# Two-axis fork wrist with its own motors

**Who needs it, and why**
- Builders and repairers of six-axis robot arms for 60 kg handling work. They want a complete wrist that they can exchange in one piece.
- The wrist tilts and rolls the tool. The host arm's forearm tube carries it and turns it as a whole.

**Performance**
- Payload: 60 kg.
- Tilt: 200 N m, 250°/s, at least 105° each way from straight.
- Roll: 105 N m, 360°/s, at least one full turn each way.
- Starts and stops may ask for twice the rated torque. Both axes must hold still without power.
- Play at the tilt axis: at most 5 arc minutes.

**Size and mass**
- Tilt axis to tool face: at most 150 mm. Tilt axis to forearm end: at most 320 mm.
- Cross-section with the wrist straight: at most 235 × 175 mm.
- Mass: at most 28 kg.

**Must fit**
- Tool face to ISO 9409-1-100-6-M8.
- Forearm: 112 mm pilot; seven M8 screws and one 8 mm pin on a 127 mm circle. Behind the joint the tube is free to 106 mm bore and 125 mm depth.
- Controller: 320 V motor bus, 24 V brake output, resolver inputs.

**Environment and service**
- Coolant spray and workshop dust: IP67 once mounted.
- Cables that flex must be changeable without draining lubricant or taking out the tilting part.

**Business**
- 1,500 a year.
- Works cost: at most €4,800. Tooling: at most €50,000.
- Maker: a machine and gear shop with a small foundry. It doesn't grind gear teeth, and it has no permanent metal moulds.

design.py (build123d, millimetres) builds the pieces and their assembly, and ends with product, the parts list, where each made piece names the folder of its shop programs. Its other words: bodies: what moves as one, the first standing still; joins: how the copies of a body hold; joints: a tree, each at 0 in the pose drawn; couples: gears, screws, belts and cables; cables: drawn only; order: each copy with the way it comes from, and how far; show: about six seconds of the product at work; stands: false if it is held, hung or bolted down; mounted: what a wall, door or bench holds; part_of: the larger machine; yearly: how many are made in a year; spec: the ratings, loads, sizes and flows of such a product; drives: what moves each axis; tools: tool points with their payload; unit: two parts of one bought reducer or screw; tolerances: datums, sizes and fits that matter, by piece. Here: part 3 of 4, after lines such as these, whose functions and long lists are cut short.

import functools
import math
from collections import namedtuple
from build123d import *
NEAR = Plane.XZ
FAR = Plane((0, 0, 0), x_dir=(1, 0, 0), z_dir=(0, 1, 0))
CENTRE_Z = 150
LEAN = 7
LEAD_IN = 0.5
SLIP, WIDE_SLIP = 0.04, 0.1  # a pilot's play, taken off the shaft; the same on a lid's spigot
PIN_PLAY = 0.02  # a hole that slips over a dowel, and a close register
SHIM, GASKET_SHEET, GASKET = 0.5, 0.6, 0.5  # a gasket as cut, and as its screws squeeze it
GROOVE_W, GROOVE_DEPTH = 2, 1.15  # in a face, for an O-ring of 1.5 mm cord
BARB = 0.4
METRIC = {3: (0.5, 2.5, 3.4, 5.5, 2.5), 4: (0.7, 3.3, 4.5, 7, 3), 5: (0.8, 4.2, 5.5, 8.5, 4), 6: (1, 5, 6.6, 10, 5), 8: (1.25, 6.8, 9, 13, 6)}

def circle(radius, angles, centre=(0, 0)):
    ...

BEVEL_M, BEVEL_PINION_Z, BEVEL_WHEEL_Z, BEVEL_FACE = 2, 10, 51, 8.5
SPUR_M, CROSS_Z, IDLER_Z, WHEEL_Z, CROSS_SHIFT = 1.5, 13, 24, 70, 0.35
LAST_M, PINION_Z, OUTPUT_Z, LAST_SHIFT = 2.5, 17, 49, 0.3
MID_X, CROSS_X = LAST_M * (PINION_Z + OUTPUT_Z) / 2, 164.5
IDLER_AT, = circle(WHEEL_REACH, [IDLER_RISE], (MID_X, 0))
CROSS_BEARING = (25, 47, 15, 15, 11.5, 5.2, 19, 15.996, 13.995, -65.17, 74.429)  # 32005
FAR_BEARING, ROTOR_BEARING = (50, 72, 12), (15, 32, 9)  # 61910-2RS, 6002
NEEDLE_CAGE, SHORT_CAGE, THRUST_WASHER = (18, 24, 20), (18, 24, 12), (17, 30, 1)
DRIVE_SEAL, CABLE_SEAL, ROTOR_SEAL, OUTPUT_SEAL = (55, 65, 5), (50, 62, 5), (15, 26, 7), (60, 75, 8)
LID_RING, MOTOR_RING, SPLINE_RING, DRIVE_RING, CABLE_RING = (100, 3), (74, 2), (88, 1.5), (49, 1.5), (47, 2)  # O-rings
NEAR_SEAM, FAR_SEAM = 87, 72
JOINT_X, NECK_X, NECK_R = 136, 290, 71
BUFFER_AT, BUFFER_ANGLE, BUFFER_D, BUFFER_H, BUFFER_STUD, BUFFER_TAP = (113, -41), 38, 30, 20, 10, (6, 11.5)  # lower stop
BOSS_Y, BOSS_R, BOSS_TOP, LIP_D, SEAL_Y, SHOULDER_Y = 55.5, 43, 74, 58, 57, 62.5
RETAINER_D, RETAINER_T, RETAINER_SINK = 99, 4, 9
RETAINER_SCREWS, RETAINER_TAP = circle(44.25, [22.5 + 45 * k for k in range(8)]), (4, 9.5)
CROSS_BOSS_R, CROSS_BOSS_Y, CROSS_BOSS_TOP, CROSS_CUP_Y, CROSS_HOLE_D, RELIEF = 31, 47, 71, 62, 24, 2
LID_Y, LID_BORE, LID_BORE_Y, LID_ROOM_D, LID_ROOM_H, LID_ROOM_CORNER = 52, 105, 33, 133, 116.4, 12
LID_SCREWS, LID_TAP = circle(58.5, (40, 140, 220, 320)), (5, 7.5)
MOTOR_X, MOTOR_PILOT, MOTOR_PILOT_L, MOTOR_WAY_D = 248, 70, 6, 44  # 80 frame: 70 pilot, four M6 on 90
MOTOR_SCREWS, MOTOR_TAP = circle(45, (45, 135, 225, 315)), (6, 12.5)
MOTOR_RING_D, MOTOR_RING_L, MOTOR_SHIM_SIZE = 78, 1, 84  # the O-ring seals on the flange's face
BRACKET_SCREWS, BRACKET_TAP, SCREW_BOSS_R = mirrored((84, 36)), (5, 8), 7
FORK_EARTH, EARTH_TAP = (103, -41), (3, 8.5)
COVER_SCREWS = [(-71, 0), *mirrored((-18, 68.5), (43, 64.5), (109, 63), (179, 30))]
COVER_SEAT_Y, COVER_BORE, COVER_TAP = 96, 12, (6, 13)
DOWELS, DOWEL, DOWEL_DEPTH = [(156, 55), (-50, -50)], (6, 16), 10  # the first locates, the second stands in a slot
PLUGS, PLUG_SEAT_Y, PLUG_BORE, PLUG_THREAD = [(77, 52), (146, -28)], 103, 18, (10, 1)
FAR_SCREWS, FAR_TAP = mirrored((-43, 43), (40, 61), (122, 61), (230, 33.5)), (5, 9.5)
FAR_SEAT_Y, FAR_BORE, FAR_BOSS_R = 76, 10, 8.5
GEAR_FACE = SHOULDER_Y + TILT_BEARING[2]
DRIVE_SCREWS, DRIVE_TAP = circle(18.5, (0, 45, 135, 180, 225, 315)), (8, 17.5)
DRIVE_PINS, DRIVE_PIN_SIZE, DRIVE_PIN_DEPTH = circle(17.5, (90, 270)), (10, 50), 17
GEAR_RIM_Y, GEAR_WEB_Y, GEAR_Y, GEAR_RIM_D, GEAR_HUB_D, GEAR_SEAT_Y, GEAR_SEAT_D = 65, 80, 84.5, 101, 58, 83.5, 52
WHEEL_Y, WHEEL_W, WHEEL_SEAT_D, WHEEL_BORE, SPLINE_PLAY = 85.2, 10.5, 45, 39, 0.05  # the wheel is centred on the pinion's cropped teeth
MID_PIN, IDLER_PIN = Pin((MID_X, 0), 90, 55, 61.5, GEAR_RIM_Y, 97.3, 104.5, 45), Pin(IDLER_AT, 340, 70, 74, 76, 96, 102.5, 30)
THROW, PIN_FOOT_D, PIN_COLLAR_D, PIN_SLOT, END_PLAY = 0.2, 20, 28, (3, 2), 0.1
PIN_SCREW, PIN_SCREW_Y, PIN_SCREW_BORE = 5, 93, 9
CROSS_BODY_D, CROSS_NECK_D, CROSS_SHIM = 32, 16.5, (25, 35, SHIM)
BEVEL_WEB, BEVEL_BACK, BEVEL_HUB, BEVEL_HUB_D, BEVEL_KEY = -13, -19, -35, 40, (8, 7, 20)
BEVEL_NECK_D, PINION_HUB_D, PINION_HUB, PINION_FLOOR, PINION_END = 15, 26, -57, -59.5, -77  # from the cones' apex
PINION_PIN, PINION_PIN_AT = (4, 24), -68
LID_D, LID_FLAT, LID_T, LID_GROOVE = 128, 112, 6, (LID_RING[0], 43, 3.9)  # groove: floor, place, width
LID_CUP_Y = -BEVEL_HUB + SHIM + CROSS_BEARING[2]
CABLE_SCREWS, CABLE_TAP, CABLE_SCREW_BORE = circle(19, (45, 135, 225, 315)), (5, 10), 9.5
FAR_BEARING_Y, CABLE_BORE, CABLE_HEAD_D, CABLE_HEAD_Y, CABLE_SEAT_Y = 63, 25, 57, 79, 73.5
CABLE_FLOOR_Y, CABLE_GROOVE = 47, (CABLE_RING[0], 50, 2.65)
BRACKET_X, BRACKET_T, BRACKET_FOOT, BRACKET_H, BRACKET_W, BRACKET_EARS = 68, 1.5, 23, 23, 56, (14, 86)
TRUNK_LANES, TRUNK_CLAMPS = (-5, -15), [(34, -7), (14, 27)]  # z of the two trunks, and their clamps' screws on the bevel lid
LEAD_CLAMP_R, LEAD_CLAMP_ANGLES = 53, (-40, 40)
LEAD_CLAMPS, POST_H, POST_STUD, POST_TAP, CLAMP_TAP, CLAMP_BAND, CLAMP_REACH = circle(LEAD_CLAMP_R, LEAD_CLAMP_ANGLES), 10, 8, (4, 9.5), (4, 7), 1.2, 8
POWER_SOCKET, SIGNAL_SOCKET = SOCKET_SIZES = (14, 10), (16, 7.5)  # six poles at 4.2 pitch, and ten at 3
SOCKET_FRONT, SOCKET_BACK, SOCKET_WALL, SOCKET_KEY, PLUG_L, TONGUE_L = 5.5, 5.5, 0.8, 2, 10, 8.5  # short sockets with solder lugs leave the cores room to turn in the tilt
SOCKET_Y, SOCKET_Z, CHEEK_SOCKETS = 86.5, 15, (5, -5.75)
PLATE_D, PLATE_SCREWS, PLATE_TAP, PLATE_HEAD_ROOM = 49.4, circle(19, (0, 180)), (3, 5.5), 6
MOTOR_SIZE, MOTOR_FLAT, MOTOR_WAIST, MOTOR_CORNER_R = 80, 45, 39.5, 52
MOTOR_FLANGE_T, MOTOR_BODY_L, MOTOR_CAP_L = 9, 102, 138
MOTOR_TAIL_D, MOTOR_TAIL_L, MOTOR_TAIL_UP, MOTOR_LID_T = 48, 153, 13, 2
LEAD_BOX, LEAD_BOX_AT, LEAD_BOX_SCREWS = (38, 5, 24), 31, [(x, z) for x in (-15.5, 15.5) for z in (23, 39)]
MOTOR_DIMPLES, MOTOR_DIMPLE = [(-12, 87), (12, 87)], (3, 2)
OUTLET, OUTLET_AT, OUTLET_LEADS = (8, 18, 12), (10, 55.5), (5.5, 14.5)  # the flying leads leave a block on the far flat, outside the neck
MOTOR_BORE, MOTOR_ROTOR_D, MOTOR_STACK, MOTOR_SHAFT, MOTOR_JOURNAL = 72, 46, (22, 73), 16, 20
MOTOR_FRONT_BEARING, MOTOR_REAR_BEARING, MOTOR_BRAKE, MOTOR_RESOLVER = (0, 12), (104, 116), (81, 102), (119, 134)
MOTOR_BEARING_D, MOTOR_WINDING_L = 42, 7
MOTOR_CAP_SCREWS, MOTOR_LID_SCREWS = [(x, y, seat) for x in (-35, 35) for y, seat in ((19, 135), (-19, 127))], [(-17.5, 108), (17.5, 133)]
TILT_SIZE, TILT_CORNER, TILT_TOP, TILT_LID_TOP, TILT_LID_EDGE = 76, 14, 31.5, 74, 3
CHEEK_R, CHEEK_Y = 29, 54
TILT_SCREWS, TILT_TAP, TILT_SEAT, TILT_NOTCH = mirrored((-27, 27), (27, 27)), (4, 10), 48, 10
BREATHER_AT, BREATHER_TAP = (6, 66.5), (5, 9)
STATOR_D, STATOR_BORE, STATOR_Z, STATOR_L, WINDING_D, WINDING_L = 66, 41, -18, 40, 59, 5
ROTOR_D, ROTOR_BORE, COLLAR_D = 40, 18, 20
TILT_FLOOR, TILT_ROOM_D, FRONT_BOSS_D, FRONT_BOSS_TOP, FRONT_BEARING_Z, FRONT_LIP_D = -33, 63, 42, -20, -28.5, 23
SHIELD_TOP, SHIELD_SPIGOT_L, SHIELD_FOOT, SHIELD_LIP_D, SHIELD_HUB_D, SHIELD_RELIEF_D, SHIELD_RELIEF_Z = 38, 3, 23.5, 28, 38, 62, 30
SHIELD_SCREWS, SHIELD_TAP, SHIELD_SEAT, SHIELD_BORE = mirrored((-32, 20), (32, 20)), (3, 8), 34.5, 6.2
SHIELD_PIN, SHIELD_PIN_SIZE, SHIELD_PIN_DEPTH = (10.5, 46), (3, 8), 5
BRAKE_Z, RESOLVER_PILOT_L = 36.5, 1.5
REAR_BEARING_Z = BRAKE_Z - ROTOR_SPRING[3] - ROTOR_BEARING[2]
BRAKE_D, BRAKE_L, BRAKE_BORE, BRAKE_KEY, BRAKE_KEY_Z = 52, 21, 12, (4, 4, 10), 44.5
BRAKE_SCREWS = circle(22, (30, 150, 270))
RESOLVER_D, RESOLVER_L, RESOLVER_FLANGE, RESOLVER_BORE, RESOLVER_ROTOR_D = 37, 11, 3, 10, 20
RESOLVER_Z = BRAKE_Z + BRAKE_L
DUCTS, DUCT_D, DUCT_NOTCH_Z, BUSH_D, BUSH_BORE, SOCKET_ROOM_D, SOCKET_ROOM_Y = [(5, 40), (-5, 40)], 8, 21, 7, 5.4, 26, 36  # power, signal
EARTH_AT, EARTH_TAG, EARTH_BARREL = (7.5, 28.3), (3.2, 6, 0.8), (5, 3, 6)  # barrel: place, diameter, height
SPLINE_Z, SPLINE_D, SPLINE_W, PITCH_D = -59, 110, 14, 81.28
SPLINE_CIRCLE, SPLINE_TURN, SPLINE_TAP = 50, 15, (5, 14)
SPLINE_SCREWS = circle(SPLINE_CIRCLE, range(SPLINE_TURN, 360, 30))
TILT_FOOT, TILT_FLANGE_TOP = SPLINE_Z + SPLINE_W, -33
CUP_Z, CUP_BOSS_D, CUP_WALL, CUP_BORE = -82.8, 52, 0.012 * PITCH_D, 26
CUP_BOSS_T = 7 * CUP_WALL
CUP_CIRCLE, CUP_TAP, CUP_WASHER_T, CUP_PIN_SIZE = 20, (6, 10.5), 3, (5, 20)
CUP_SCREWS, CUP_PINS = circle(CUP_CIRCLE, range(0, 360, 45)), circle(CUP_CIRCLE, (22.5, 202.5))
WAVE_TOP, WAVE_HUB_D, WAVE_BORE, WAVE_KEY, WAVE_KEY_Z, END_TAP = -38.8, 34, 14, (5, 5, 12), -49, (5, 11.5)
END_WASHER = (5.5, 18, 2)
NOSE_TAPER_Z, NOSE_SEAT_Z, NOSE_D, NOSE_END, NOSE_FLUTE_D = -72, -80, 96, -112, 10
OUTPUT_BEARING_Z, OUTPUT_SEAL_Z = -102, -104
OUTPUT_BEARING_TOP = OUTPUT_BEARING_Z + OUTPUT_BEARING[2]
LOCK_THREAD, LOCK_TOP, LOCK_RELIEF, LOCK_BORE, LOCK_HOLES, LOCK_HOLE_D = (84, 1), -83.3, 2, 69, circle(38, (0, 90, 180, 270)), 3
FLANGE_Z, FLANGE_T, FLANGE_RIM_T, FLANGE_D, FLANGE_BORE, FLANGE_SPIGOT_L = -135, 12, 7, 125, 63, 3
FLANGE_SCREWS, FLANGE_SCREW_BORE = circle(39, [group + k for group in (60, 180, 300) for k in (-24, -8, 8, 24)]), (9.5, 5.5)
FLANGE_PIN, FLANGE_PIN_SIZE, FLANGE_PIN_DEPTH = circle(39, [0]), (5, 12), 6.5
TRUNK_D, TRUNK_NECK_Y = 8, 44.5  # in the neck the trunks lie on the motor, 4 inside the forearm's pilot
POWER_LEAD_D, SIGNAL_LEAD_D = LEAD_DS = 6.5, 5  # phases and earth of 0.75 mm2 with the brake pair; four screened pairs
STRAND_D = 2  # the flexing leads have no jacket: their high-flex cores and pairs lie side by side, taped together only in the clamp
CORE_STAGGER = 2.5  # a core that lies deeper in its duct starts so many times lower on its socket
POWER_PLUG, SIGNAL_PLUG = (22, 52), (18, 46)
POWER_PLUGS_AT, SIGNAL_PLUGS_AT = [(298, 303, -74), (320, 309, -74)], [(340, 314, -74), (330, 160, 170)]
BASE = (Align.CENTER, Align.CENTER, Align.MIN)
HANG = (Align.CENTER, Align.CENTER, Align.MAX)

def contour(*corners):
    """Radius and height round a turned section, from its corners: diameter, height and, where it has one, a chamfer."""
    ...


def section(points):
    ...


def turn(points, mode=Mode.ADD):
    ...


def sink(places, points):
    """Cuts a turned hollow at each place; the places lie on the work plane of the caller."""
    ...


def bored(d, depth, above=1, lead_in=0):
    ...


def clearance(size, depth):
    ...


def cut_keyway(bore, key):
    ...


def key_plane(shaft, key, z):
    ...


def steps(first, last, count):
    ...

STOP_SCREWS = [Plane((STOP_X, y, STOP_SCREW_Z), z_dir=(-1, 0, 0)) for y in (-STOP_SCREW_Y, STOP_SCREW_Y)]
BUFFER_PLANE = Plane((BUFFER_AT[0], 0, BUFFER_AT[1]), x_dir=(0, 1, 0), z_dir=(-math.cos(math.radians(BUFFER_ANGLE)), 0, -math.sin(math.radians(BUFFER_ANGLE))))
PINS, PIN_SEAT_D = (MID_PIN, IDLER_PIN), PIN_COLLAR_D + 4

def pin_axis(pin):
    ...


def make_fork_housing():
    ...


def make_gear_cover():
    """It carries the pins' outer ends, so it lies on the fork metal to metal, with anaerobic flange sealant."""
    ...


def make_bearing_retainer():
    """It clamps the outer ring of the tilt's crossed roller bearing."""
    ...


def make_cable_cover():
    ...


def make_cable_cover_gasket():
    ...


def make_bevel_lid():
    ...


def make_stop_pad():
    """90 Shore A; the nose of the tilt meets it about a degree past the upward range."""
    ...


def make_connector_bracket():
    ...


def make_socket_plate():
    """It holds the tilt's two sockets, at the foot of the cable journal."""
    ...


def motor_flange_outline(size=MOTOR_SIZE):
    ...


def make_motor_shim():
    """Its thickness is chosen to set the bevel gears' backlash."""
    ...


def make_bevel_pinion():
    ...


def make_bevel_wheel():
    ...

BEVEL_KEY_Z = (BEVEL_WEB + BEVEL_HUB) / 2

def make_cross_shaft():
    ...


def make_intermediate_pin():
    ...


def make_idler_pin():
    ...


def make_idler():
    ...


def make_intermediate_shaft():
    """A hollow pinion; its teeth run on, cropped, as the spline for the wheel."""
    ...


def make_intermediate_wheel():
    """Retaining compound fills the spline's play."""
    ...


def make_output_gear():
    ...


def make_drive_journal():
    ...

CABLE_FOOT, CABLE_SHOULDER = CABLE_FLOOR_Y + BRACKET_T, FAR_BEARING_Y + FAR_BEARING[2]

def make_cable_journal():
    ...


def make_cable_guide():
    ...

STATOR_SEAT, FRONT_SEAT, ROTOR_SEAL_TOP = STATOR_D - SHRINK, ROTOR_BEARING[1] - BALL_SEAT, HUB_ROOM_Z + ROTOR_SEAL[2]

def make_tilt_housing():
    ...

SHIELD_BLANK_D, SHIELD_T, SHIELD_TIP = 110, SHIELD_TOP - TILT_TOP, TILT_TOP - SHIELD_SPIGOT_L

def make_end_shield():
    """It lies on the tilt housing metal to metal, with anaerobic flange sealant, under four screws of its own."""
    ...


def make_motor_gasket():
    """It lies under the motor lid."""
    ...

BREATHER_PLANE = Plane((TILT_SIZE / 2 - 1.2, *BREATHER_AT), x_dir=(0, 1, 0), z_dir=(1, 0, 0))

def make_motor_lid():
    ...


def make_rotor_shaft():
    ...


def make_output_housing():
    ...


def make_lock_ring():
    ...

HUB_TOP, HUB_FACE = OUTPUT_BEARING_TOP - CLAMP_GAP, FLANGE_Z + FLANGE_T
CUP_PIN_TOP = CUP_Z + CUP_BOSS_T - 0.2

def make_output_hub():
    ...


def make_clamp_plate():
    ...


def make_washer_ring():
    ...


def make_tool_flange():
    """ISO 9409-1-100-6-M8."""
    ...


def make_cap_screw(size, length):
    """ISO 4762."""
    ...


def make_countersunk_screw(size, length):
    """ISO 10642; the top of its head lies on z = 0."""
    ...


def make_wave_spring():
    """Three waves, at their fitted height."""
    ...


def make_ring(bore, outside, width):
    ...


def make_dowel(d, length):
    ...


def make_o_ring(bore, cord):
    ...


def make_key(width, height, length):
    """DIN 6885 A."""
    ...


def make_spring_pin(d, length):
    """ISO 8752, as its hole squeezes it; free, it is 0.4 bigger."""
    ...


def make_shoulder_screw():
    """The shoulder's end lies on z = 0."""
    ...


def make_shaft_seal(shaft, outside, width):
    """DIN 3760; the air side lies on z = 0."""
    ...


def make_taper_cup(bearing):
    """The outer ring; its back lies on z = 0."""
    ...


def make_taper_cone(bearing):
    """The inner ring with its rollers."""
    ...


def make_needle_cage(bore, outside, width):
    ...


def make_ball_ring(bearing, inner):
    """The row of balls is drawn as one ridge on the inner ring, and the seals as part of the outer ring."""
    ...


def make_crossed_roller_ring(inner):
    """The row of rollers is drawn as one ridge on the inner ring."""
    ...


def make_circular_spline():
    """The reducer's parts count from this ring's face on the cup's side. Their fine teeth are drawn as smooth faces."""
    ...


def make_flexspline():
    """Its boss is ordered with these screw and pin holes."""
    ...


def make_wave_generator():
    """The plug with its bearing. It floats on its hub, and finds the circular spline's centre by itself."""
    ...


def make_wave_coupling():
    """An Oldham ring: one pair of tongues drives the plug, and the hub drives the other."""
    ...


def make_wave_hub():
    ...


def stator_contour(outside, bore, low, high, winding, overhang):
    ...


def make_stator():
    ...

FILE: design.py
BRAKE_DISC = (38, 3, 6)  # diameter, and where it lies over the mounting face


def brake_contour(outside, hub, length):
    disc, low, high = BRAKE_DISC
    return contour((hub + 2, 0), (outside, 0), (outside, length, LEAD_IN), (hub + 2, length), (hub + 2, high), (disc + 1, high), (disc + 1, low), (hub + 2, low))


def make_brake_body():
    with BuildPart() as body:
        turn(brake_contour(BRAKE_D, COLLAR_D, BRAKE_L))
        sink([(0, 0, BRAKE_L)], bored(RESOLVER_D + PIN_PLAY, RESOLVER_PILOT_L + 0.2))
        sink([(*p, BRAKE_L) for p in BRAKE_SCREWS], clearance(3, BRAKE_L))
    return body.part


def make_brake_disc():
    disc, low, high = BRAKE_DISC
    with BuildPart() as rotor:
        turn(contour((BRAKE_BORE, 1), (COLLAR_D, 1), (COLLAR_D, low + 0.05), (disc, low + 0.05), (disc, high - 0.05), (COLLAR_D, high - 0.05), (COLLAR_D, 14), (BRAKE_BORE, 14)))
        cut_keyway(BRAKE_BORE, BRAKE_KEY)
    return rotor.part


def make_resolver_stator():
    with BuildPart() as stator:
        bore = RESOLVER_ROTOR_D + 0.8
        turn(contour((bore, -RESOLVER_PILOT_L), (RESOLVER_D, -RESOLVER_PILOT_L, 0.3), (RESOLVER_D, 0), (BRAKE_D, 0), (BRAKE_D, RESOLVER_FLANGE), (RESOLVER_D, RESOLVER_FLANGE),
                     (RESOLVER_D, RESOLVER_L, LEAD_IN), (bore, RESOLVER_L)))
        sink([(*p, RESOLVER_FLANGE) for p in BRAKE_SCREWS], clearance(3, RESOLVER_FLANGE))
    return stator.part


def motor_outline():
    """Four flats, and corners that are relieved for the flange screws."""
    with BuildSketch() as outline:
        Rectangle(2 * MOTOR_WAIST, 2 * MOTOR_WAIST, rotation=45)
        Rectangle(MOTOR_SIZE, MOTOR_SIZE, mode=Mode.INTERSECT)
        for angle in (0, 90):
            RectangleRounded(MOTOR_SIZE, MOTOR_FLAT, 2, rotation=angle)
    return outline.face()


def motor_top(x, z, above=0):
    return Plane((x, MOTOR_SIZE / 2 + above, z), z_dir=(0, 1, 0))


def make_motor_frame():
    with BuildPart() as frame:
        extrude(motor_flange_outline(), amount=MOTOR_FLANGE_T, dir=(0, 0, 1))
        extrude(motor_outline(), amount=MOTOR_BODY_L, dir=(0, 0, 1))
        turn(contour((0, 0), (MOTOR_PILOT - SLIP / 2, 0), (MOTOR_PILOT - SLIP / 2, -MOTOR_PILOT_L, LEAD_IN), (0, -MOTOR_PILOT_L)))
        with Locations((0, MOTOR_SIZE / 2, LEAD_BOX_AT)):
            Box(*LEAD_BOX, align=(Align.CENTER, Align.MIN, Align.CENTER))
        sink([motor_top(x, z, LEAD_BOX[1]) for x, z in LEAD_BOX_SCREWS], bored(3, 9))
        sink([motor_top(x, z) for x, z in MOTOR_DIMPLES], bored(*MOTOR_DIMPLE))
        with Locations((MOTOR_SIZE / 2, *OUTLET_AT)):
            Box(*OUTLET, align=(Align.MIN, Align.CENTER, Align.MAX))
        low, high = MOTOR_FRONT_BEARING
        turn(contour((0, -MOTOR_PILOT_L), (MOTOR_JOURNAL + 1, -MOTOR_PILOT_L), (MOTOR_JOURNAL + 1, low), (MOTOR_BEARING_D, low), (MOTOR_BEARING_D, high + 2), (MOTOR_BORE, high + 2),
                     (MOTOR_BORE, MOTOR_BODY_L), (0, MOTOR_BODY_L)), Mode.SUBTRACT)
    return frame.part


def make_motor_end_cap():
    with BuildPart() as cap:
        extrude(Plane.XY.offset(MOTOR_BODY_L) * motor_outline(), amount=MOTOR_CAP_L - MOTOR_BODY_L, dir=(0, 0, 1))
        with BuildSketch(Plane.YZ):
            Polygon((-MOTOR_SIZE / 2 - 1, MOTOR_CAP_L - 22), (-8, MOTOR_CAP_L + 0.5), (-MOTOR_SIZE / 2 - 1, MOTOR_CAP_L + 0.5), align=None)
        extrude(amount=MOTOR_SIZE, both=True, mode=Mode.SUBTRACT)
        turn(contour((0, MOTOR_BODY_L), (MOTOR_BEARING_D, MOTOR_BODY_L), (MOTOR_BEARING_D, MOTOR_REAR_BEARING[1]), (RESOLVER_D, MOTOR_REAR_BEARING[1]), (RESOLVER_D, MOTOR_RESOLVER[1] - 3), (0, MOTOR_RESOLVER[1] - 3)), Mode.SUBTRACT)
        sink(MOTOR_CAP_SCREWS, contour((0, 12), (7.4, 12), (7.4, 0), (4, 0), (4, -11.5), (0, -11.5)))
        sink([motor_top(x, z) for x, z in MOTOR_LID_SCREWS], bored(3, 7))
    return cap.part


def make_motor_cap_lid():
    with BuildPart() as lid:
        with BuildSketch(Plane((0, MOTOR_SIZE / 2, (MOTOR_BODY_L + MOTOR_CAP_L) / 2 + 1), x_dir=(1, 0, 0), z_dir=(0, 1, 0))):
            RectangleRounded(MOTOR_FLAT - 2, MOTOR_CAP_L - MOTOR_BODY_L, 3)
        extrude(amount=MOTOR_LID_T)
        sink([motor_top(x, z, MOTOR_LID_T) for x, z in MOTOR_LID_SCREWS], clearance(3, MOTOR_LID_T))
    return lid.part


def make_motor_tail():
    with BuildPart() as tail:
        turn(contour((0, MOTOR_TAIL_L - 2), (MOTOR_TAIL_D - 5, MOTOR_TAIL_L - 2), (MOTOR_TAIL_D - 5, MOTOR_CAP_L), (MOTOR_TAIL_D - 2, MOTOR_CAP_L), (MOTOR_TAIL_D - 2, MOTOR_CAP_L + 5),
                     (MOTOR_TAIL_D, MOTOR_CAP_L + 5), (MOTOR_TAIL_D, MOTOR_TAIL_L, 1.5), (0, MOTOR_TAIL_L)))
    return tail.part


MOTOR_FACE = MOTOR_X + SHIM


def make_motor_rotor():
    """Shaft, magnets and the resolver's rotor; the shaft is ordered with its cross hole."""
    apex = CROSS_X - MOTOR_FACE
    end, shoulder, (low, high) = apex - PINION_FLOOR + 1, apex - PINION_END, MOTOR_STACK
    with BuildPart() as rotor:
        turn(contour((0, end), (MOTOR_SHAFT, end, LEAD_IN), (MOTOR_SHAFT, shoulder), (MOTOR_JOURNAL, shoulder), (MOTOR_JOURNAL, MOTOR_FRONT_BEARING[1]), (MOTOR_JOURNAL + 5, MOTOR_FRONT_BEARING[1]),
                     (MOTOR_JOURNAL + 5, low), (MOTOR_ROTOR_D, low), (MOTOR_ROTOR_D, high), (MOTOR_JOURNAL + 5, high), (MOTOR_JOURNAL + 5, MOTOR_REAR_BEARING[0]), (MOTOR_JOURNAL, MOTOR_REAR_BEARING[0]),
                     (MOTOR_JOURNAL, MOTOR_RESOLVER[1] - 4), (0, MOTOR_RESOLVER[1] - 4)))
        with Locations((0, 0, apex - PINION_PIN_AT)):
            Cylinder(PINION_PIN[0] / 2, 2 * MOTOR_SHAFT, rotation=(0, 90, 0), mode=Mode.SUBTRACT)
    return rotor.part


def make_motor_stator():
    with BuildPart() as stator:
        turn(stator_contour(MOTOR_BORE, MOTOR_ROTOR_D + 1, *MOTOR_STACK, MOTOR_BORE - 5, MOTOR_WINDING_L))
    return stator.part


def make_oil_plug():
    """DIN 908."""
    size, pitch = PLUG_THREAD
    with BuildPart() as plug:
        turn(contour((0, -8), (size, -8, 0.7 * pitch), (size, -1.5 * pitch), (size - 1.6 * pitch, -1.5 * pitch), (size - 1.6 * pitch, 0), (14, 0), (14, 3, LEAD_IN), (0, 3)))
        with BuildSketch(Plane.XY.offset(3)):
            RegularPolygon(2.5, 6, major_radius=False)
        extrude(amount=-5, mode=Mode.SUBTRACT)
    return plug.part

def make_breather():
    with BuildPart() as vent:
        turn(contour((0, -5), (BREATHER_TAP[0], -5, LEAD_IN), (BREATHER_TAP[0], 0), (8, 0), (8, 6, 1), (0, 6)))
        with BuildSketch():
            RegularPolygon(4, 6, major_radius=False)
        extrude(amount=3)
    return vent.part


def make_buffer():
    with BuildPart() as buffer:
        turn(contour((0, -BUFFER_STUD), (BUFFER_TAP[0], -BUFFER_STUD, LEAD_IN), (BUFFER_TAP[0], 0), (BUFFER_D, 0), (BUFFER_D, BUFFER_H, 1.5), (0, BUFFER_H)))
    return buffer.part


def tongue_outline(size):
    """One corner is cut, so that the plug goes in one way only."""
    with BuildSketch() as outline:
        Rectangle(*(side - 2 * SOCKET_WALL for side in size))
        chamfer(outline.vertices().sort_by_distance((*size, 0))[0], SOCKET_KEY)
    return outline.face()


def add_barbs(half, width, catch, tip):
    """A barb on each end of a connector's long side."""
    barbs = section([(half + BARB, catch), (half, tip), (-half, tip), (-half - BARB, catch)])
    extrude(barbs, amount=width / 2, both=True)


def make_socket(size):
    """It snaps into a panel from behind; the panel's front lies on z = 0. The plug latches in two windows."""
    with BuildPart() as socket:
        with Locations((0, 0, SOCKET_FRONT)):
            Box(*size, SOCKET_FRONT + SOCKET_BACK, align=HANG)
        with Locations((0, 0, -BRACKET_T)):
            Box(size[0] + 3, size[1] - 4, 1.5, align=HANG)
        add_barbs(size[0] / 2, size[1] - 4, 0, 2)
        extrude(Plane.XY.offset(SOCKET_FRONT) * tongue_outline(size), amount=TONGUE_L, dir=(0, 0, -1), mode=Mode.SUBTRACT)
        with Locations((0, 0, SOCKET_FRONT - 1)):
            Box(size[0], 1.8, 2.2, align=HANG, mode=Mode.SUBTRACT)
    return socket.part


def make_plug(size):
    with BuildPart() as plug:
        with Locations((0, 0, SOCKET_FRONT)):
            Box(*size, PLUG_L, align=BASE)
        extrude(Plane.XY.offset(SOCKET_FRONT) * tongue_outline(size), amount=TONGUE_L, dir=(0, 0, -1))
        add_barbs(size[0] / 2 - SOCKET_WALL, 1.6, SOCKET_FRONT - 1, SOCKET_FRONT - 3)
    return plug.part


def make_lead_bush():
    """Its head lies on z = 0, and its barb snaps behind the end shield."""
    outside = BUSH_D - WIDE_SLIP
    with BuildPart() as bush:
        turn(contour((BUSH_BORE, 1, 0.4), (BUSH_D + 1, 1), (BUSH_D + 1, 0), (outside, 0), (outside, -SHIELD_T), (BUSH_D + 2 * BARB, -SHIELD_T), (outside - 0.4, -SHIELD_T - 1), (BUSH_BORE, -SHIELD_T - 1)))
    return bush.part


def make_cable_clamp(d):
    """A nylon P-clip; the cable runs along y, on the -x side of the screw."""
    with BuildPart() as clamp:
        with BuildSketch(Plane.XZ):
            with Locations((-d / 2 - CLAMP_REACH, 0)):
                Rectangle(d / 2 + CLAMP_REACH + 5, 2 * CLAMP_BAND, align=(Align.MIN, Align.MIN))
                with Locations((0, d / 2 + CLAMP_BAND)):
                    Circle(d / 2 + CLAMP_BAND)
                    Circle(d / 2, mode=Mode.SUBTRACT)
        extrude(amount=5, both=True)
        Hole(METRIC[4][2] / 2)
    return clamp.part


def make_post():
    """A male-female hexagon standoff."""
    with BuildPart() as post:
        with BuildSketch():
            RegularPolygon(3.5, 6, major_radius=False)
        extrude(amount=POST_H)
        Cylinder(POST_TAP[0] / 2, POST_STUD, align=HANG)
        sink([(0, 0, POST_H)], bored(*CLAMP_TAP))
    return post.part


def make_earth_tag():
    """Its barrel stands upright."""
    (bore, outside, sheet), (reach, barrel, height) = EARTH_TAG, EARTH_BARREL
    with BuildPart() as tag:
        Cylinder(outside / 2, sheet, align=BASE)
        Box(reach, barrel - 0.5, sheet, align=(Align.MAX, Align.CENTER, Align.MIN))
        with Locations((-reach, 0, 0)):
            Cylinder(barrel / 2, height, align=BASE)
        Hole(bore / 2)
    return tag.part


def make_harness_plug(d, length):
    """With a key in its shell."""
    with BuildPart() as plug:
        turn(contour((0, 0), (TRUNK_D + 3, 0), (d - 6, 12), (d - 2, 12, 1), (d - 2, length - 18), (d, length - 18), (d, length, 1), (d - 4, length), (d - 4, length - 9), (0, length - 9)))
        with Locations((d / 2 - 2.5, 0, length - 9)):
            Box(2, 2, 8, align=BASE)
    return plug.part


# ---------------------------------------------------------------- places

WRIST = Pos(0, 0, CENTRE_Z)
GEAR_SIDE, CABLE_SIDE, TILT = WRIST * NEAR.location, WRIST * FAR.location, WRIST * Rot(0, LEAN, 0)
TILT_NEAR, TILT_FAR = TILT * NEAR.location, TILT * FAR.location
MOTOR = WRIST * Plane.YZ.offset(MOTOR_FACE).location
FLIP = Rot(180, 0, 0)


def meshing(angle, teeth, centre, next_teeth, next_centre):
    """How the next gear along the arm stands."""
    line = math.degrees(math.atan2(next_centre[1] - centre[1], next_centre[0] - centre[0]))
    return line + 180 + 180 / next_teeth - (angle - line) * teeth / next_teeth


MID_ANGLE = meshing(-LEAN, OUTPUT_Z, (0, 0), PINION_Z, MID_PIN.centre)
IDLER_ANGLE = meshing(MID_ANGLE, WHEEL_Z, MID_PIN.centre, IDLER_Z, IDLER_AT)
CROSS_ANGLE = meshing(IDLER_ANGLE, IDLER_Z, IDLER_AT, CROSS_Z, (CROSS_X, 0)) % 360
PINION_ANGLE = (180 - CROSS_ANGLE * BEVEL_WHEEL_Z) / BEVEL_PINION_Z % 360
MID = GEAR_SIDE * Pos(MID_X, 0, 0) * Rot(0, 0, MID_ANGLE)
IDLER = GEAR_SIDE * Pos(*IDLER_AT) * Rot(0, 0, IDLER_ANGLE)
PIN_PLACES = [GEAR_SIDE * Pos(*pin_axis(pin)) * Rot(0, 0, pin.turn) for pin in PINS]
CROSS = GEAR_SIDE * Pos(CROSS_X, 0, 0) * Rot(0, 0, CROSS_ANGLE)
PINION = WRIST * Plane((CROSS_X, 0, 0), x_dir=(0, 1, 0), z_dir=(-1, 0, 0)).location * Rot(0, 0, PINION_ANGLE)
CROSS_CUPS = [side * Pos(CROSS_X, 0, y) * FLIP for side, y in ((GEAR_SIDE, CROSS_CUP_Y), (CABLE_SIDE, LID_CUP_Y))]
ROTOR_SEATS = [TILT * Pos(0, 0, z) for z in (FRONT_BEARING_Z, REAR_BEARING_Z)]
REDUCER_SEAT = TILT * Pos(0, 0, SPLINE_Z)
POWER_PLACES, SIGNAL_PLACES = ([TILT_FAR * Pos(x, 0, CABLE_FOOT) * Rot(0, 0, 90), CABLE_SIDE * Plane((BRACKET_X, side * SOCKET_Z, SOCKET_Y), x_dir=(0, 1, 0), z_dir=(-1, 0, 0)).location]
                               for x, side in zip(CHEEK_SOCKETS, (-1, 1)))
POWER_ENDS, SIGNAL_ENDS = ([Plane((x, y, d / 2), z_dir=(*circle(1, [heading])[0], 0)).location for x, y, heading in places]
                           for places, (d, _) in ((POWER_PLUGS_AT, POWER_PLUG), (SIGNAL_PLUGS_AT, SIGNAL_PLUG)))
LEAD_CLAMP_PLACES = [CABLE_SIDE * Rot(0, 0, angle) * Pos(LEAD_CLAMP_R, 0, FAR_SEAM + POST_H) for angle in LEAD_CLAMP_ANGLES]
EARTH_PLACES = [TILT * Pos(*EARTH_AT, SHIELD_TOP), CABLE_SIDE * Pos(*FORK_EARTH, FAR_SEAM) * Rot(0, 0, -90)]
TRUNK_CLAMP_PLACES = [CABLE_SIDE * Pos(CROSS_X + x, y, LID_Y + LID_T) * Rot(0, 0, math.copysign(90, y)) for x, y in TRUNK_CLAMPS]
OIL_RING = (PLUG_THREAD[0] + 0.2, 14, 1.5)

if __name__ == "__main__":
    assembly = Compound(children=[
        WRIST * make_fork_housing(),  # Fork housing-1
        GEAR_SIDE * make_gear_cover(),  # Gear cover-1
        *[GEAR_SIDE * Pos(*p, COVER_SEAT_Y) * make_cap_screw(6, 20) for p in COVER_SCREWS],  # Gear cover screw
        *[GEAR_SIDE * Pos(*p, NEAR_SEAM - DOWEL_DEPTH) * make_dowel(*DOWEL) for p in DOWELS],  # Cover dowel
        *[GEAR_SIDE * Pos(*p, PLUG_SEAT_Y) * make_ring(*OIL_RING) for p in PLUGS],  # Copper ring
        *[GEAR_SIDE * Pos(*p, PLUG_SEAT_Y + OIL_RING[2]) * make_oil_plug() for p in PLUGS],  # Oil plug
        CABLE_SIDE * make_cable_cover(),  # Cable cover-1
        CABLE_SIDE * Pos(0, 0, FAR_SEAM) * make_cable_cover_gasket(),  # Cable cover gasket-1
        *[CABLE_SIDE * Pos(*p, FAR_SEAT_Y) * make_cap_screw(5, 12) for p in FAR_SCREWS],  # Cable cover screw
        WRIST * make_stop_pad(),  # Stop pad-1
        *[WRIST * plane.location * make_shoulder_screw() for plane in STOP_SCREWS],  # Stop pad screw
        WRIST * BUFFER_PLANE.location * make_buffer(),  # Buffer-1
        # axis 5 motor
        MOTOR * make_motor_frame(),  # Motor frame-1
        MOTOR * make_motor_end_cap(),  # Motor end cap-1
        MOTOR * make_motor_cap_lid(),  # Motor cap lid-1
        MOTOR * Pos(0, MOTOR_TAIL_UP, 0) * make_motor_tail(),  # Motor resolver cap-1
        *[MOTOR * Pos(*p) * make_cap_screw(4, 10) for p in MOTOR_CAP_SCREWS],  # Motor cap screw
        *[MOTOR * motor_top(x, z, MOTOR_LID_T).location * make_cap_screw(3, 8) for x, z in MOTOR_LID_SCREWS],  # Motor cap lid screw
        *[MOTOR * motor_top(x, z, LEAD_BOX[1]).location * make_cap_screw(3, 8) for x, z in LEAD_BOX_SCREWS],  # Motor lead box screw
        MOTOR * make_motor_stator(),  # Motor stator-1
        *[MOTOR * Pos(0, 0, z) * make_ring(MOTOR_JOURNAL + 2 * SLIP, MOTOR_BEARING_D, top - z) for z, top in (MOTOR_FRONT_BEARING, MOTOR_REAR_BEARING)],  # Motor bearing
        MOTOR * Pos(0, 0, MOTOR_BRAKE[0]) * make_ring(MOTOR_JOURNAL + 6, MOTOR_BORE, MOTOR_BRAKE[1] - MOTOR_BRAKE[0]),  # Motor brake-1
        MOTOR * Pos(0, 0, MOTOR_RESOLVER[0]) * make_ring(MOTOR_JOURNAL + 1, RESOLVER_D, RESOLVER_L),  # Motor resolver-1
        MOTOR * Rot(0, 0, -PINION_ANGLE) * make_motor_rotor(),  # Motor rotor-1
        MOTOR * Pos(0, 0, -SHIM) * make_motor_shim(),  # Motor shim-1
        MOTOR * Pos(0, 0, -(SHIM + MOTOR_RING_L) / 2) * make_o_ring(*MOTOR_RING),  # Motor O-ring-1
        *[MOTOR * Pos(*p, MOTOR_FLANGE_T) * make_cap_screw(6, 20) for p in MOTOR_SCREWS],  # Motor screw
        # axis 5 gearing
        PINION * make_bevel_pinion(),  # Bevel pinion-1
        PINION * Pos(PINION_PIN[1] / 2, 0, PINION_PIN_AT) * Rot(0, 90, 0) * make_spring_pin(*PINION_PIN),  # Pinion pin-1
        CROSS * make_cross_shaft(),  # Cross shaft-1
        CROSS * make_bevel_wheel(),  # Bevel wheel-1
        CROSS * key_plane(CROSS_BEARING[0], BEVEL_KEY, BEVEL_KEY_Z).location * make_key(*BEVEL_KEY),  # Bevel wheel key-1
        *[place * make_taper_cup(CROSS_BEARING) for place in CROSS_CUPS],  # Cross bearing cup
        *[place * make_taper_cone(CROSS_BEARING) for place in CROSS_CUPS],  # Cross bearing cone
        *[place * Pos(0, 0, CROSS_BEARING[2]) * make_ring(CROSS_SHIM[0] + 0.1, *CROSS_SHIM[1:]) for place in CROSS_CUPS],  # Backlash shim
        CABLE_SIDE * Pos(CROSS_X, 0, 0) * make_bevel_lid(),  # Bevel lid-1
        CABLE_SIDE * Pos(CROSS_X, 0, LID_GROOVE[1] + LID_GROOVE[2] / 2) * make_o_ring(*LID_RING),  # Bevel lid O-ring-1
        *[CABLE_SIDE * Pos(CROSS_X + x, y, LID_Y + LID_T) * make_cap_screw(5, 12) for x, y in LID_SCREWS],  # Bevel lid screw
        PIN_PLACES[1] * make_idler_pin(),  # Idler pin-1
        PIN_PLACES[1] * Pos(0, 0, PIN_SCREW_Y) * make_cap_screw(PIN_SCREW, IDLER_PIN.screw),  # Idler pin screw-1
        IDLER * make_idler(),  # Idler-1
        PIN_PLACES[0] * make_intermediate_pin(),  # Intermediate pin-1
        PIN_PLACES[0] * Pos(0, 0, PIN_SCREW_Y) * make_cap_screw(PIN_SCREW, MID_PIN.screw),  # Intermediate pin screw-1
        MID * make_intermediate_shaft(),  # Intermediate shaft-1
        MID * Pos(0, 0, WHEEL_Y) * make_intermediate_wheel(),  # Intermediate wheel-1
        *[place * Pos(0, 0, pin.low) * make_needle_cage(*NEEDLE_CAGE) for place, pin in ((MID, MID_PIN), (IDLER, IDLER_PIN))],  # Needle cage
        MID * Pos(0, 0, MID_PIN.high - SHORT_CAGE[2]) * make_needle_cage(*SHORT_CAGE),  # Short needle cage-1
        *[place * Pos(0, 0, pin.high + END_PLAY) * make_ring(*THRUST_WASHER) for place, pin in zip(PIN_PLACES, PINS)],  # Thrust washer
        # journals
        GEAR_SIDE * Pos(0, 0, SHOULDER_Y) * make_crossed_roller_ring(False),  # Tilt bearing outer ring-1
        TILT_NEAR * Pos(0, 0, SHOULDER_Y) * make_crossed_roller_ring(True),  # Tilt bearing inner ring-1
        GEAR_SIDE * Pos(0, 0, GEAR_FACE) * make_bearing_retainer(),  # Bearing retainer-1
        *[GEAR_SIDE * Pos(*p, GEAR_FACE + RETAINER_T - 0.02) * make_countersunk_screw(4, 12) for p in RETAINER_SCREWS],  # Retainer screw
        GEAR_SIDE * Pos(0, 0, SEAL_Y) * make_shaft_seal(*DRIVE_SEAL),  # Drive journal seal-1
        TILT_NEAR * make_drive_journal(),  # Drive journal-1
        TILT_NEAR * make_output_gear(),  # Output gear-1
        TILT_NEAR * Pos(0, 0, CHEEK_Y - GROOVE_DEPTH / 2) * make_o_ring(*DRIVE_RING),  # Drive journal O-ring-1
        *[TILT_NEAR * Pos(*p, CHEEK_Y - DRIVE_PIN_DEPTH) * make_dowel(*DRIVE_PIN_SIZE) for p in DRIVE_PINS],  # Drive dowel
        *[TILT_NEAR * Pos(*p, GEAR_SEAT_Y) * make_cap_screw(8, 45) for p in DRIVE_SCREWS],  # Drive screw
        CABLE_SIDE * Pos(0, 0, FAR_BEARING_Y) * make_ball_ring(FAR_BEARING, False),  # Floating bearing outer ring-1
        TILT_FAR * Pos(0, 0, FAR_BEARING_Y) * make_ball_ring(FAR_BEARING, True),  # Floating bearing inner ring-1
        CABLE_SIDE * Pos(0, 0, SEAL_Y + CABLE_SEAL[2]) * FLIP * make_shaft_seal(*CABLE_SEAL),  # Cable journal seal-1
        TILT_FAR * make_cable_journal(),  # Cable journal-1
        TILT_FAR * Pos(0, 0, CABLE_GROOVE[1] + CABLE_GROOVE[2] / 2) * make_o_ring(*CABLE_RING),  # Cable journal O-ring-1
        TILT_FAR * Pos(0, 0, CABLE_FLOOR_Y) * make_socket_plate(),  # Socket plate-1
        *[TILT_FAR * Pos(*p, CABLE_FOOT) * make_cap_screw(3, 6) for p in PLATE_SCREWS],  # Socket plate screw
        TILT_FAR * make_cable_guide(),  # Cable guide-1
        *[TILT_FAR * Pos(*p, CABLE_SEAT_Y) * make_cap_screw(5, 35) for p in CABLE_SCREWS],  # Cable journal screw
        # axis 6 motor
        TILT * make_tilt_housing(),  # Tilt housing-1
        TILT * make_stator(),  # Stator-1
        TILT * Pos(0, 0, STATOR_Z) * make_ring(ROTOR_BORE, ROTOR_D, STATOR_L),  # Rotor-1
        TILT * make_rotor_shaft(),  # Rotor shaft-1
        *[place * make_ball_ring(ROTOR_BEARING, True) for place in ROTOR_SEATS],  # Rotor bearing inner ring
        *[place * make_ball_ring(ROTOR_BEARING, False) for place in ROTOR_SEATS],  # Rotor bearing outer ring
        ROTOR_SEATS[1] * Pos(0, 0, ROTOR_BEARING[2]) * make_wave_spring(),  # Rotor spring-1
        TILT * Pos(0, 0, ROTOR_SEAL_TOP) * FLIP * make_shaft_seal(*ROTOR_SEAL),  # Rotor seal-1
        TILT * make_end_shield(),  # End shield-1
        TILT * Pos(*SHIELD_PIN, TILT_TOP - SHIELD_PIN_DEPTH) * make_dowel(*SHIELD_PIN_SIZE),  # Shield dowel-1
        *[TILT * Pos(*p, SHIELD_SEAT) * make_cap_screw(3, 10) for p in SHIELD_SCREWS],  # Shield screw
        TILT * Pos(0, 0, BRAKE_Z) * make_brake_body(),  # Brake body-1
        TILT * Pos(0, 0, BRAKE_Z) * make_brake_disc(),  # Brake disc-1
        TILT * key_plane(BRAKE_BORE, BRAKE_KEY, BRAKE_KEY_Z).location * make_key(*BRAKE_KEY),  # Brake key-1
        TILT * Pos(0, 0, RESOLVER_Z) * make_resolver_stator(),  # Resolver stator-1
        TILT * Pos(0, 0, RESOLVER_Z + 1) * make_ring(RESOLVER_BORE, RESOLVER_ROTOR_D, RESOLVER_L - 2),  # Resolver rotor-1
        *[TILT * Pos(*p, RESOLVER_Z + RESOLVER_FLANGE) * make_cap_screw(3, 30) for p in BRAKE_SCREWS],  # Brake screw
        *[TILT * Pos(*p, SHIELD_TOP) * make_lead_bush() for p in DUCTS],  # Lead bush
        TILT * Pos(0, 0, SHIELD_TOP) * make_motor_gasket(),  # Motor gasket-1
        TILT * make_motor_lid(),  # Motor lid-1
        *[TILT * Pos(*p, TILT_SEAT) * make_cap_screw(4, 25) for p in TILT_SCREWS],  # Motor lid screw
        TILT * BREATHER_PLANE.location * make_breather(),  # Breather-1
        # axis 6 gearing and output
        REDUCER_SEAT * make_wave_generator(),  # Wave generator-1
        REDUCER_SEAT * make_wave_coupling(),  # Wave generator coupling-1
        REDUCER_SEAT * make_wave_hub(),  # Wave generator hub-1
        TILT * key_plane(WAVE_BORE, WAVE_KEY, WAVE_KEY_Z).location * make_key(*WAVE_KEY),  # Wave generator key-1
        TILT * Pos(0, 0, SPLINE_Z) * FLIP * make_ring(*END_WASHER),  # End washer-1
        TILT * Pos(0, 0, SPLINE_Z - END_WASHER[2]) * FLIP * make_cap_screw(5, 12),  # End screw-1
        REDUCER_SEAT * Rot(0, 0, SPLINE_TURN) * make_circular_spline(),  # Circular spline-1
        REDUCER_SEAT * make_flexspline(),  # Flexspline-1
        *[TILT * Pos(0, 0, z) * make_o_ring(*SPLINE_RING) for z in (TILT_FOOT + GROOVE_DEPTH / 2, SPLINE_Z - GROOVE_DEPTH / 2)],  # Reducer O-ring
        TILT * make_output_housing(),  # Output housing-1
        *[TILT * Pos(*p, NOSE_SEAT_Z) * FLIP * make_cap_screw(5, 45) for p in SPLINE_SCREWS],  # Reducer screw
        TILT * Pos(0, 0, OUTPUT_BEARING_Z) * make_crossed_roller_ring(False),  # Output bearing outer ring-1
        TILT * Pos(0, 0, OUTPUT_BEARING_Z) * make_crossed_roller_ring(True),  # Output bearing inner ring-1
        TILT * make_lock_ring(),  # Lock ring-1
        TILT * Pos(0, 0, NOSE_END) * make_shaft_seal(*OUTPUT_SEAL),  # Output seal-1
        TILT * make_output_hub(),  # Output hub-1
        TILT * make_clamp_plate(),  # Clamp plate-1
        TILT * Pos(0, 0, CUP_Z + CUP_BOSS_T) * make_washer_ring(),  # Washer ring-1
        *[TILT * Pos(*p, CUP_Z + CUP_BOSS_T + CUP_WASHER_T) * make_cap_screw(6, 25) for p in CUP_SCREWS],  # Flexspline screw
        *[TILT * Pos(*p, CUP_PIN_TOP) * make_spring_pin(*CUP_PIN_SIZE) for p in CUP_PINS],  # Flexspline pin
        TILT * make_tool_flange(),  # Tool flange-1
        TILT * Pos(*FLANGE_PIN[0], HUB_FACE + FLANGE_PIN_DEPTH - FLANGE_PIN_SIZE[1]) * make_dowel(*FLANGE_PIN_SIZE),  # Flange dowel-1
        *[TILT * Pos(*p, FLANGE_Z + FLANGE_SCREW_BORE[1]) * FLIP * make_cap_screw(5, 16) for p in FLANGE_SCREWS],  # Flange screw
        # harness
        CABLE_SIDE * Pos(BRACKET_X, 0, FAR_SEAM) * make_connector_bracket(),  # Connector bracket-1
        *[CABLE_SIDE * Pos(*p, FAR_SEAM + BRACKET_T) * make_cap_screw(5, 8) for p in BRACKET_SCREWS],  # Bracket screw
        *[place * make_socket(POWER_SOCKET) for place in POWER_PLACES],  # Power socket
        *[place * make_plug(POWER_SOCKET) for place in POWER_PLACES],  # Power plug
        *[place * make_socket(SIGNAL_SOCKET) for place in SIGNAL_PLACES],  # Signal socket
        *[place * make_plug(SIGNAL_SOCKET) for place in SIGNAL_PLACES],  # Signal plug
        *[place * Pos(0, 0, -POST_H) * make_post() for place in LEAD_CLAMP_PLACES],  # Clamp post
        LEAD_CLAMP_PLACES[0] * make_cable_clamp(POWER_LEAD_D),  # Power lead clamp-1
        LEAD_CLAMP_PLACES[1] * make_cable_clamp(SIGNAL_LEAD_D),  # Signal lead clamp-1
        *[place * make_cable_clamp(TRUNK_D) for place in TRUNK_CLAMP_PLACES],  # Trunk clamp
        *[place * Pos(0, 0, 2 * CLAMP_BAND) * make_cap_screw(4, 8) for place in LEAD_CLAMP_PLACES + TRUNK_CLAMP_PLACES],  # Clamp screw
        *[place * make_earth_tag() for place in EARTH_PLACES],  # Earth terminal
        *[place * Pos(0, 0, EARTH_TAG[2]) * make_cap_screw(3, 8) for place in EARTH_PLACES],  # Earth screw
        *[place * make_harness_plug(*POWER_PLUG) for place in POWER_ENDS],  # Harness power plug
        *[place * make_harness_plug(*SIGNAL_PLUG) for place in SIGNAL_ENDS],  # Harness signal plug
    ])


# ---------------------------------------------------------------- product

def copies(name, count):
    return [f"{name}-{k + 1}" for k in range(count)]


def made(name, material, finish, **more):
    return {name: {"folder": name.lower().replace(" ", "_"), "material": material, "finish": finish, **more}}


def bought(name, sold_as, material=None, finish=None, grams=None, **more):
    details = {"material": material, "finish": finish, "grams": grams, **more}
    return {name: {"bought": sold_as, **{word: value for word, value in details.items() if value is not None}}}


def screw(name, size, length, finish="blackened steel", grade=8.8):
    return bought(name, f"ISO4762 M{size}x{length}, class {grade}, thread lock", finish=finish)


def shim_ring(name, sizes):
    return bought(name, "shim ring {} x {} x {}, steel, DIN 988".format(*sizes), "steel", "steel")


def taper_bearing(name, code, sizes, cup, cone):
    sold_as = f"taper roller bearing {code}, {sizes[0]} x {sizes[1]} x {sizes[2]}"
    return bought(name + " cup", sold_as, BEARING_STEEL, "ground steel", cup) | bought(name + " cone", sold_as, BEARING_STEEL, "ground steel", cone)


def two_rings(name, sold_as, outer, inner):
    return bought(name + " outer ring", sold_as, BEARING_STEEL, "ground steel", outer) | bought(name + " inner ring", sold_as, BEARING_STEEL, "ground steel", inner)


def lip_seal(name, sizes, grams):
    return bought(name, "rotary shaft seal {} x {} x {}, type A, fkm".format(*sizes), "rubber FKM", "black rubber", grams)


def parallel_key(name, sizes):
    return bought(name, "parallel key DIN6885 A {} x {} x {}, steel C45".format(*sizes), "steel C45", "bright steel")


def dowel(name, sizes):
    return bought(name, "hardened dowel pin {} m6 x {}, steel, ISO 8734".format(*sizes), "hardened steel, 60 HRC", "ground steel")


def o_ring(name, sizes):
    return bought(name, "ORING {}x{}".format(*sizes), "rubber NBR", "black rubber")


def thread(male, d, pitch, start, end):
    return {"male": male, "d": d, "pitch": pitch, "from": list(start), "to": list(end)}


def point(place, *at):
    return [round(v, 3) for v in (place * Pos(*at)).position]


def way(place, *along):
    return [round(v, 5) for v in (place * Pos(*along)).position - place.position]


def cable(d, *stretches, finish="black rubber"):
    """Each stretch is a body, a place and stations in it: a point and, where the cable is held, its heading there."""
    stations = [(body, Vector(point(place, *p[:3])), p[3:] and Vector(way(place, *p[3:]))) for body, place, points in stretches for p in points]
    chords = [b[1] - a[1] for a, b in zip(stations, stations[1:])]
    free = [None, *(a.normalized() * b.length + b.normalized() * a.length for a, b in zip(chords, chords[1:])), None]
    return {"d": d, "finish": finish, "through": [[body, list(at), [round(v, 4) for v in (heading if held == () else held).normalized()]] for (body, at, held), heading in zip(stations, free)]}


def put(names, side=None, travel=60):
    names = [names] if isinstance(names, str) else names
    return {"put": names, "from": side, "travel": travel} if side else {"put": names}


ORANGE, ORANGE_RUBBER = "#f5861f paint", "#f5861f rubber"
GEAR_STEEL, SHAFT_STEEL, BEARING_STEEL, CAST = "case-hardening steel 16MnCr5", "alloy steel 42CrMo4", "bearing steel 100Cr6", "aluminium A356"
SERVO = "AC servo motor, 80 mm frame, 1200 W, wound for a 320 V bus, 3.2 N m to 3600 rpm, 9.6 N m peak, with shaft seal, resolver, PTC thermal protector, 24 V 3.8 N m brake and flying leads"
FRAMELESS = "frameless servo motor 66 x 40, wound for a 320 V bus and 4800 rpm, 1.8 N m, 5.4 N m peak, with PTC thermal protector"
BRAKE = "spring-applied holding brake 52 x 21, 24 V 8 W, 2 N m"
RESOLVER = "frameless resolver size 15, 7 V"
REDUCER = "strain wave reducer, cup component set 32, 80 to 1, 118 N m, with Oldham coupling"
CROSSED_ROLLER = "crossed roller bearing 50 x 80 x 13, split outer ring, 20.9 kN"
BALL_BEARING = "deep groove ball bearing 61910-2RS, 50 x 72 x 12, sealed and greased for life, 14.6 kN"
REDUCER_RATIO = 80
FROM_NEAR, FROM_FAR, FROM_NECK, FROM_FRONT = [0, -1, 0], [0, 1, 0], [1, 0, 0], [-1, 0, 0]
FROM_LID, FROM_FLANGE, FROM_KEY = way(TILT, 0, 0, 1), way(TILT, 0, 0, -1), way(TILT, 1, 0, 0)
MOTOR_FIXED = ["Motor frame-1", "Motor end cap-1", "Motor cap lid-1", "Motor resolver cap-1", "Motor stator-1", "Motor brake-1", "Motor resolver-1", *copies("Motor bearing", 2),
               *copies("Motor cap screw", 4), *copies("Motor cap lid screw", 2), *copies("Motor lead box screw", 4)]
WAVE_GENERATOR = ["Wave generator-1", "Wave generator coupling-1", "Wave generator hub-1"]
UP, DOWN, AFT = (0, 0, 1), (0, 0, -1), (1, 0, 0)
PLUG_END, SOCKET_END, HARNESS_END = (0, 0, SOCKET_FRONT + PLUG_L), (0, 0, -SOCKET_BACK, *DOWN), (0, 0, 0, *UP)
TRUNK_Y, WINDING_Z = LID_Y + LID_T + CLAMP_BAND + TRUNK_D / 2, STATOR_Z + STATOR_L + WINDING_L - 1.5
EARTH_END, EARTH_WIRE = (-EARTH_BARREL[0], 0, EARTH_BARREL[2], *DOWN), "green and yellow rubber"
POWER_CORES, SIGNAL_PAIRS = [*["black rubber"] * 3, EARTH_WIRE, *["red rubber"] * 2], [*["grey rubber"] * 3, "white rubber"]

def trunk(socket, z, lane, loop, plug):
    """From its socket over the bevel lid, through the window and the neck, to its plug."""
    inside = [(102, 82, z), (132, 70, lane), (168, TRUNK_Y, lane, *AFT), (206, TRUNK_Y, lane, *AFT), (229, 62.4, lane), (251, 51.4, lane), (278, TRUNK_NECK_Y, lane, *AFT), (NECK_X, TRUNK_NECK_Y, lane, *AFT)]
    return cable(TRUNK_D, ("fork", socket, [SOCKET_END]), ("fork", WRIST, inside + loop), ("fork", plug, [HARNESS_END]))


def flying_lead(d, y, loop, plug):
    """From the axis 5 motor to its plug."""
    return cable(d, ("fork", MOTOR, [((MOTOR_SIZE + OUTLET[0]) / 2, y, OUTLET_AT[1], *UP)]), ("fork", WRIST, loop), ("fork", plug, [HARNESS_END]))


def strands(bundle, finishes):
    """The single cores of a lead, side by side round its way."""
    across, stations = Vector(0, 1, 0), []
    for body, at, heading in bundle["through"]:
        across = (across - across.project_to_line(Vector(heading))).normalized()
        stations.append((body, Plane(at, x_dir=across, z_dir=heading).location, heading))
    places = circle((bundle["d"] - STRAND_D) / 2, steps(0, 360, len(finishes)))
    return [{"d": STRAND_D, "finish": finish, "through": [[body, point(plane, *p, 0), heading] for body, plane, heading in stations]} for p, finish in zip(places, finishes)]


def tilt_lead(d, finishes, plugs, clamp, side, bend, loop):
    """From its plug on the bracket through a clamp, in a slack loop, and through the journal to its plug on the tilt."""
    clamped = [(-CLAMP_REACH - d / 2, side * y, CLAMP_BAND + d / 2, 0, side, 0) for y in (-5, 5)]
    bundle = cable(d, ("fork", plugs[1], [(*PLUG_END, *UP)]), ("fork", WRIST, [bend]), ("fork", clamp, clamped), ("fork", WRIST, loop), ("tilt", plugs[0], [(*PLUG_END, *DOWN)]))
    return strands(bundle, finishes)


def up_duct(duct, across, along, height, radius, turn):
    """From the back of a socket round into its duct, up it, and round toward the axis."""
    x, y, angles = DUCTS[duct][0] + across, DUCTS[duct][1] + along, range(0, turn + 1, 30)
    lean = math.acos(1 - (CABLE_FOOT - SOCKET_BACK - y) / radius)
    leaving, centre = steps(180 + math.degrees(lean), 180, 2), (y + radius, CORE_STAGGER * along + radius * math.sin(lean))
    foot = [(x, *p, 0, v, -u) for p, (u, v) in zip(circle(radius, leaving, centre), circle(1, leaving))]
    bend = [(x, *p, 0, -v, u) for p, (u, v) in zip(circle(radius, angles, (y - radius, height - radius)), circle(1, angles))]
    return foot + bend


def motor_lead(d, duct, across, along, height, end_d, finish):
    """It ends on a part of the axis 6 motor that is end_d across."""
    stations = up_duct(duct, across, along, height, 3.3 * d, 90)
    x = stations[0][0]
    return cable(d, ("tilt", TILT, [*stations, (x, math.sqrt(end_d ** 2 / 4 - x * x), height, 0, -1, 0)]), finish=finish)


product = {
    "name": "Two-axis fork wrist with its own motors",
    "yearly": 1500,
    "part_of": "six-axis industrial robot arm",
    "stands": False,
    "mounted": ["Fork housing-1"],
    "pieces": {
        **made("Fork housing", CAST, ORANGE), **made("Gear cover", CAST, ORANGE), **made("Cable cover", CAST, ORANGE),
        **made("Tilt housing", CAST, ORANGE), **made("Motor lid", CAST, ORANGE),
        **made("End shield", "aluminium 6061-T6", ORANGE), **made("Bevel lid", "aluminium 6061-T6", "aluminium"),
        # Gaskets and O-rings are drawn unsqueezed
        **made("Cable cover gasket", "rubber NBR", ORANGE_RUBBER), **made("Motor gasket", "rubber NBR", ORANGE_RUBBER),
        **made("Stop pad", "rubber NBR", ORANGE_RUBBER), **made("Cable guide", "acetal (POM)", "black plastic"),
        **made("Connector bracket", "galvanised steel DX51D", "zinc steel"), **made("Socket plate", "galvanised steel DX51D", "zinc steel"),
        **made("Motor shim", "brass C260", "brass"), **made("Bearing retainer", "steel C45", "steel"),
        **made("Bevel pinion", GEAR_STEEL, "steel"), **made("Bevel wheel", GEAR_STEEL, "steel"), **made("Cross shaft", GEAR_STEEL, "steel"), **made("Idler", GEAR_STEEL, "steel"),
        **made("Intermediate shaft", GEAR_STEEL, "steel"), **made("Intermediate wheel", GEAR_STEEL, "steel"), **made("Output gear", GEAR_STEEL, "steel"),
        **made("Intermediate pin", GEAR_STEEL, "steel"), **made("Idler pin", GEAR_STEEL, "steel"),
        **made("Drive journal", SHAFT_STEEL, "steel"), **made("Cable journal", SHAFT_STEEL, "steel"), **made("Rotor shaft", SHAFT_STEEL, "steel"),
        **made("Output housing", "steel C45", ORANGE, threads=[thread(False, *LOCK_THREAD, (0, 0, LOCK_TOP + 1), (0, 0, OUTPUT_BEARING_TOP + LOCK_RELIEF))]),
        **made("Lock ring", "steel C45", "steel", threads=[thread(True, *LOCK_THREAD, (0, 0, LOCK_TOP), (0, 0, OUTPUT_BEARING_TOP + LOCK_RELIEF - 0.5))]),
        **made("Output hub", SHAFT_STEEL, "nickel"), **made("Clamp plate", "steel C45", "steel"), **made("Washer ring", "steel C45", "steel"),
        **made("Tool flange", SHAFT_STEEL, "nickel"),
        **bought("Motor frame", SERVO, "aluminium", "aluminium", 725),
        **bought("Motor end cap", SERVO, "aluminium", "#9aa3a6 paint", 330),
        **bought("Motor cap screw", SERVO, "steel", "blackened steel", 1.6), **bought("Motor cap lid screw", SERVO, "steel", "blackened steel", 0.8),
        **bought("Motor lead box screw", SERVO, "steel", "zinc steel", 0.8),
        **bought("Motor cap lid", SERVO, "aluminium", "#a4b2b8 paint", 8), **bought("Motor resolver cap", SERVO, "aluminium", "aluminium", 20),
        **bought("Motor stator", SERVO, "electrical steel and copper", "copper", 1060), **bought("Motor bearing", SERVO, BEARING_STEEL, "ground steel", 69),
        **bought("Motor brake", SERVO, "steel", "blackened steel", 450), **bought("Motor resolver", SERVO, "electrical steel and copper", "steel", 55),
        **bought("Motor rotor", SERVO, "steel and magnets", "steel", 890),
        **bought("Stator", FRAMELESS, "electrical steel and copper", "copper", 690), **bought("Rotor", FRAMELESS, "steel and magnets", "steel", 305),
        **bought("Brake body", BRAKE, "steel", "blackened steel", 240), **bought("Brake disc", BRAKE, "steel", "steel", 35),
        **bought("Resolver stator", RESOLVER, "electrical steel and copper", "steel", 70), **bought("Resolver rotor", RESOLVER, "electrical steel and copper", "steel", 16),
        **bought("Circular spline", REDUCER, "cast iron", "grey steel", 445), **bought("Flexspline", REDUCER, "alloy steel", "bright steel", 178),
        **bought("Wave generator", REDUCER, "bearing steel", "bright steel", 215), **bought("Wave generator hub", REDUCER, "steel", "bright steel", 45),
        **bought("Wave generator coupling", REDUCER, "steel", "bright steel", 9),
        **two_rings("Tilt bearing", CROSSED_ROLLER, 157, 113), **two_rings("Output bearing", CROSSED_ROLLER, 157, 113), **two_rings("Floating bearing", BALL_BEARING, 88, 45),
        **taper_bearing("Cross bearing", 32005, CROSS_BEARING, 36, 74),
        **bought("Needle cage", "needle roller and cage assembly K 18 x 24 x 20, 20.2 kN", BEARING_STEEL, "bright steel", 19),
        **bought("Short needle cage", "needle roller and cage assembly K 18 x 24 x 12, 12.8 kN", BEARING_STEEL, "bright steel", 12),
        **bought("Thrust washer", "hardened thrust washer AS 1730, 17 x 30 x 1", BEARING_STEEL, "bright steel", 3.7),
        **bought("Rotor bearing inner ring", "BEARING 6002"), **bought("Rotor bearing outer ring", "BEARING 6002"),
        **bought("Rotor spring", "wave spring washer for bearing 6002, 31.6 x 26.4 x 0.6, 2.9 free, 150 N at 1.6", "spring steel", "bright steel", 1.1, flexible=True),
